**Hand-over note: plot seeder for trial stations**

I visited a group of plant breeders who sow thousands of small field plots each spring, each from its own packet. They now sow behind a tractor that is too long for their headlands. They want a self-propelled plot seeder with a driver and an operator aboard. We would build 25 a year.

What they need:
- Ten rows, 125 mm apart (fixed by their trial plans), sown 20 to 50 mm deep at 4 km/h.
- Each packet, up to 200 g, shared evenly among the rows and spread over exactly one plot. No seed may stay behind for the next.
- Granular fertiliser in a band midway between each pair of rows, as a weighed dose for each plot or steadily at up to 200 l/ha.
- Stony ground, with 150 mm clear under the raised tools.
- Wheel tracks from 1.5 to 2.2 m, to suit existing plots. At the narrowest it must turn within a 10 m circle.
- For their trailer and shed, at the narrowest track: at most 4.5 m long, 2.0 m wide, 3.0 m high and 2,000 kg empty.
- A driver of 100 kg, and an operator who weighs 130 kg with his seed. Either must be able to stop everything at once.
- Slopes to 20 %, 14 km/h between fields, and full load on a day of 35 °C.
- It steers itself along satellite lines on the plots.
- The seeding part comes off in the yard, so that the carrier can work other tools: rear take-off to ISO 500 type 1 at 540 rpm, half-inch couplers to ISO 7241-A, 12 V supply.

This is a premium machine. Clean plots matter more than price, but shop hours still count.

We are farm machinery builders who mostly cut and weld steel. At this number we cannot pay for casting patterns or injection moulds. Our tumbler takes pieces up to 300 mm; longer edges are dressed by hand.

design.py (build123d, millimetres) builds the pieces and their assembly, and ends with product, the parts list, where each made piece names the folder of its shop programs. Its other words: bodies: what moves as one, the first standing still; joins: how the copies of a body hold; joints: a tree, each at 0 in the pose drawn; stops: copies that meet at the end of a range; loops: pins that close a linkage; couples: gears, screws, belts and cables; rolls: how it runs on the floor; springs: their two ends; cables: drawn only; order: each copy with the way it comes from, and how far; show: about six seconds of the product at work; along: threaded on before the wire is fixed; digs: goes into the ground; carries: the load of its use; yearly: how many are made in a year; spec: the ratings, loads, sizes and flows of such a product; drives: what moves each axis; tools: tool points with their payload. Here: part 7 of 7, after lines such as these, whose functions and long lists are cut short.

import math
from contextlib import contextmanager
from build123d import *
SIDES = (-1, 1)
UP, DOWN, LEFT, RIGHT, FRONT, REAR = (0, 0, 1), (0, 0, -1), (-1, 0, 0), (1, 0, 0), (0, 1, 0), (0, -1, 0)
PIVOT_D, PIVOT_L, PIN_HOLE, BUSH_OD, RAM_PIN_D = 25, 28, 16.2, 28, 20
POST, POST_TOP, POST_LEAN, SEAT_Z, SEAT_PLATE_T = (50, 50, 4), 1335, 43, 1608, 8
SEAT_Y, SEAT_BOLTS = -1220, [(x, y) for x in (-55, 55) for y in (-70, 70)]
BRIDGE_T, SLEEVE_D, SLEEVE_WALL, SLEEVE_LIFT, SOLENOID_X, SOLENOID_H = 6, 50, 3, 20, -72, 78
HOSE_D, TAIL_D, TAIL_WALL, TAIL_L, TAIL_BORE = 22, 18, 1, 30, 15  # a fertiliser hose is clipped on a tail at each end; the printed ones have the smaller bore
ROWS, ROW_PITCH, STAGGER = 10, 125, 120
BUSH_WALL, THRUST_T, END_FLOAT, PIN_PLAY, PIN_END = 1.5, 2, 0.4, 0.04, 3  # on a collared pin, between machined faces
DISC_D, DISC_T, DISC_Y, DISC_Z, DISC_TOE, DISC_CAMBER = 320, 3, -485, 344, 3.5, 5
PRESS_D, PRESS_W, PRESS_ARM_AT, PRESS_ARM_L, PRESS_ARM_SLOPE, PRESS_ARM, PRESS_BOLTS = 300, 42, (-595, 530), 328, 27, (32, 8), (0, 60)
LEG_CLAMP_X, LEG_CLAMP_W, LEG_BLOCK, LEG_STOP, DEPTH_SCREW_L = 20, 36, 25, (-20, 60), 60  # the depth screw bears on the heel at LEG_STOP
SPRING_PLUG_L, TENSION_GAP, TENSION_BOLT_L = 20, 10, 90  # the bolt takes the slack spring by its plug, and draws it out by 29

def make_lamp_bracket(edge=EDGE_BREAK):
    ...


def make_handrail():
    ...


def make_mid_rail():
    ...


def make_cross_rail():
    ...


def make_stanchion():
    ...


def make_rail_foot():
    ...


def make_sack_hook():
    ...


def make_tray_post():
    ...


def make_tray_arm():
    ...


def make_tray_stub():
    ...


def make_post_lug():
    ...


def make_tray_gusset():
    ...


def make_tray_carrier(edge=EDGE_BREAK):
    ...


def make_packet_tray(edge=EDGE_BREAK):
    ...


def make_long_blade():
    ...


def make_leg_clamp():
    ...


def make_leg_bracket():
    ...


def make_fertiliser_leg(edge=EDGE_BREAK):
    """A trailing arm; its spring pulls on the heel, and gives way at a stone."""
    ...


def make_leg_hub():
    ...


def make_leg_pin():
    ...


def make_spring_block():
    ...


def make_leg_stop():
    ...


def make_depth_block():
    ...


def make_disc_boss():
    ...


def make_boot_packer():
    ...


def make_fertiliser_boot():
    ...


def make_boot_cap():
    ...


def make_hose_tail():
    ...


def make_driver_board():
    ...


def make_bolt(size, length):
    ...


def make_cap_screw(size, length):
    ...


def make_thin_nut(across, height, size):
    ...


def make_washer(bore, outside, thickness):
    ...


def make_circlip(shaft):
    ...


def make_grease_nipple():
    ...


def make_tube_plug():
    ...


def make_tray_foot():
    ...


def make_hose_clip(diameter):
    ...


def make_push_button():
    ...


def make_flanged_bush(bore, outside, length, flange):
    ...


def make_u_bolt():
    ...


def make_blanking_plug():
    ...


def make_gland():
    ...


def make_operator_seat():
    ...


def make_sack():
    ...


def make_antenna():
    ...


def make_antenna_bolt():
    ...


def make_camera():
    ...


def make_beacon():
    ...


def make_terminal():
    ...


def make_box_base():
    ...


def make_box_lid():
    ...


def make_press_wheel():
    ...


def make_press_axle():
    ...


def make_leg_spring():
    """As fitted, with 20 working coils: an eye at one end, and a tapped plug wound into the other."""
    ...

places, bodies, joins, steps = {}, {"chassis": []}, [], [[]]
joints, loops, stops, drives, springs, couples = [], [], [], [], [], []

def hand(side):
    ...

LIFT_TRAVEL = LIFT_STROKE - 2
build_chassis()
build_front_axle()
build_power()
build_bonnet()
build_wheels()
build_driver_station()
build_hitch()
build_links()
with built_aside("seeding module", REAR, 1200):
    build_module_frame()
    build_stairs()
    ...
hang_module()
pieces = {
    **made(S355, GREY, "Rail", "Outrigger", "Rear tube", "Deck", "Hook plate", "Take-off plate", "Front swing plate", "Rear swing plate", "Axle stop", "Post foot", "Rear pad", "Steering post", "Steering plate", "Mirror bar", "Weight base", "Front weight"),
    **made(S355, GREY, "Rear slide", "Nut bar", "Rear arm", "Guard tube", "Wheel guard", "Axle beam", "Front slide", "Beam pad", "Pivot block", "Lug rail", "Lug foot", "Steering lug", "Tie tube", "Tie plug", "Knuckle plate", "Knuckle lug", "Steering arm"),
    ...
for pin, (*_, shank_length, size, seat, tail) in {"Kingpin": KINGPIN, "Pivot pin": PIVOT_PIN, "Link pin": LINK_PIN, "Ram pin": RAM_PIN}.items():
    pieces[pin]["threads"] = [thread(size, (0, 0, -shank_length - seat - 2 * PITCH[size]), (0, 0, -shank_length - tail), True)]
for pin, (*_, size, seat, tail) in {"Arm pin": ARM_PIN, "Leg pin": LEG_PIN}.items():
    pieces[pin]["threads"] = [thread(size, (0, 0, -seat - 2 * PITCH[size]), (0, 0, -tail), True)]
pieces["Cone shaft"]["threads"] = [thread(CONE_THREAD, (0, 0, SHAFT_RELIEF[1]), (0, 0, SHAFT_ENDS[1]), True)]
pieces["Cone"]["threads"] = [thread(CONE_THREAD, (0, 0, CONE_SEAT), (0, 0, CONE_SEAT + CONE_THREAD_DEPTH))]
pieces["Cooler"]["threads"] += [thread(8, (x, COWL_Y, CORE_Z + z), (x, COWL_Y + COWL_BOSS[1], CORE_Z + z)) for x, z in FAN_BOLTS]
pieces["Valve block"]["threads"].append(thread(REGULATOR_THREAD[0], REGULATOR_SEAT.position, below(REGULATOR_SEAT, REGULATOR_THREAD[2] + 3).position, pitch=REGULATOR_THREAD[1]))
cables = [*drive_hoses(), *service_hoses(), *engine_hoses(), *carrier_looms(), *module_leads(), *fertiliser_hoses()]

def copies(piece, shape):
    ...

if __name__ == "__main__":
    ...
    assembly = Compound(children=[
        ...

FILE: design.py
        *copies("Bolt M10x20", make_bolt(10, 20)),  # Bolt M10x20
        *copies("Press axle", make_press_axle()),  # Press axle
        *copies("Press wheel", make_press_wheel()),  # Press wheel
        *copies("U-bolt", make_u_bolt()),  # U-bolt
        *copies("Long blade", make_long_blade()),  # Long blade
        *copies("Leg clamp", make_leg_clamp()),  # Leg clamp
        *copies("Leg bracket", make_leg_bracket()),  # Leg bracket
        *copies("Spring block", make_spring_block()),  # Spring block
        *copies("Depth block", make_depth_block()),  # Depth block
        *copies("Bolt M12x60", make_bolt(12, DEPTH_SCREW_L)),  # Bolt M12x60
        *copies("Thin nut", make_thin_nut(18, 6, 12)),  # Thin nut
        *copies("Fertiliser leg", make_fertiliser_leg()),  # Fertiliser leg
        *copies("Disc boss", make_disc_boss()),  # Disc boss
        *copies("Boot packer", make_boot_packer()),  # Boot packer
        *copies("Fertiliser boot", make_fertiliser_boot()),  # Fertiliser boot
        *copies("Leg spring", make_leg_spring()),  # Leg spring
        *copies("Leg stop", make_leg_stop()),  # Leg stop
        *copies("Leg pin", make_leg_pin()),  # Leg pin
        *copies("Leg hub", make_leg_hub()),  # Leg hub
        *copies("Leg bush", make_flanged_bush(PIVOT_D, BUSH_OD, 25, 35)),  # Leg bush
        *copies("Grease nipple", make_grease_nipple()),  # Grease nipple
        *copies("Thrust washer 25", make_washer(25, 35, THRUST_T)),  # Thrust washer 25
        *copies("Circlip 25", make_circlip(25)),  # Circlip 25
        *copies("Bolt M12x90", make_bolt(12, TENSION_BOLT_L)),  # Bolt M12x90
        *copies("Boot cap", make_boot_cap()),  # Boot cap
        *copies("Hose tail", make_hose_tail()),  # Hose tail
        *copies("Tail clip", make_hose_clip(HOSE_D)),  # Tail clip
        *copies("Cross rail", make_cross_rail()),  # Cross rail
        *copies("Handrail", make_handrail()),  # Handrail
        *copies("Mid rail", make_mid_rail()),  # Mid rail
        *copies("Rail foot", make_rail_foot()),  # Rail foot
        *copies("Tray post", make_tray_post()),  # Tray post
        *copies("Tray arm", make_tray_arm()),  # Tray arm
        *copies("Post lug", make_post_lug()),  # Post lug
        *copies("Tray stub", make_tray_stub()),  # Tray stub
        *copies("Tray gusset", make_tray_gusset()),  # Tray gusset
        *copies("Tray carrier", make_tray_carrier()),  # Tray carrier
        *copies("Tube plug", make_tube_plug()),  # Tube plug
        *copies("Stanchion", make_stanchion()),  # Stanchion
        *copies("Sack hook", make_sack_hook()),  # Sack hook
        *copies("Packet tray", make_packet_tray()),  # Packet tray
        *copies("Tray foot", make_tray_foot()),  # Tray foot
        *copies("Screw M6x8", make_cap_screw(6, 8)),  # Screw M6x8
        *copies("Terminal", make_terminal()),  # Terminal
        *copies("Operator seat", make_operator_seat()),  # Operator seat
        *copies("Sack", make_sack()),  # Sack
        *copies("Antenna", make_antenna()),  # Antenna
        *copies("Antenna bolt", make_antenna_bolt()),  # Antenna bolt
        *copies("Camera", make_camera()),  # Camera
        *copies("Lamp bracket", make_lamp_bracket()),  # Lamp bracket
        *copies("Beacon", make_beacon()),  # Beacon
        *copies("Box base", make_box_base()),  # Box base
        *copies("Sealing washer", make_washer(4.3, 9, 0.8)),  # Sealing washer
        *copies("Driver board", make_driver_board()),  # Driver board
        *copies("Screw M3x8", make_cap_screw(3, 8)),  # Screw M3x8
        *copies("Gland", make_gland()),  # Gland
        *copies("Blanking plug", make_blanking_plug()),  # Blanking plug
        *copies("Push button", make_push_button()),  # Push button
        *copies("Box lid", make_box_lid()),  # Box lid
        *copies("Screw M4x20", make_cap_screw(4, 20)),  # Screw M4x20
    ])

PLOT = 1500
rolling = {each["name"]: round(-math.degrees(2 * PLOT / (DISC_D if "disc" in each["name"] else PRESS_D)) * each["axis"][0])
           for each in joints if "disc" in each["name"] or each["name"].startswith("row") and each["name"].endswith("wheel")}


def row_arms(angle):
    return {f"row {row + 1} arm": angle for row in range(ROWS)}


product = {
    "name": "Self-propelled plot seeder",
    "yearly": 25,
    "pieces": pieces,
    "bodies": bodies,
    "joins": joins,
    "joints": joints,
    "loops": loops,
    "stops": stops,
    "springs": springs,
    "couples": couples,
    "drives": drives,
    "cables": cables,
    "order": steps[0],
    "rolls": {"along": list(FRONT), "wheels": [[f"{hand(s)} {axle} wheel", f"Tyre-{2 * k + (s + 3) // 2}"] for k, axle in enumerate(("rear", "front")) for s in SIDES]},
    "digs": [f"{name}-{k + 1}" for name in ("Disc", "Fertiliser boot") for k in range(len(places[name]))],
    "tools": [{"on": "Operator seat-1", "at": [0, SEAT_Y + 165, SEAT_Z + 214], "payload_kg": 130}],  # the operator and his seed
    "carries": [{"on": ["Operator seat-1"], "newtons": 1000}, {"on": ["Driver seat-1"], "newtons": 1000}, {"on": ["Step-1"], "newtons": 1000}, {"on": ["Foot bar-1"], "newtons": 1000}],
    "show": [
        {"move": {"steering": 70, "steering wheel": 400}, "seconds": 1},
        {"move": {"steering": 0, "steering wheel": 0}, "seconds": 0.7},
        {"move": {"lift": -92}, "seconds": 1},
        {"move": {"lift": -LIFT_TRAVEL, **row_arms(18)}, "seconds": 0.5},
        {"move": {"front funnel": SLEEVE_LIFT, "rear funnel": SLEEVE_LIFT}, "seconds": 0.3},
        {"move": {"front funnel": 0, "rear funnel": 0}, "seconds": 0.3},
        {"move": {"roll": PLOT, **rolling, "take-off": 1440, "front cone": 360, "rear cone": 360, "front spinner": 3600, "rear spinner": 3600, "granule shaft": 360, "fan": 3600}, "seconds": 2.5, "steady": True},
        {"move": {"lift": -92, **row_arms(0)}, "seconds": 0.4},
        {"move": {"lift": 0}, "seconds": 0.8},
    ],
    "spec": {"grams": 1710000, "volts": 12},  # carrier 1260 kg with its front weights, and module 450 kg
}
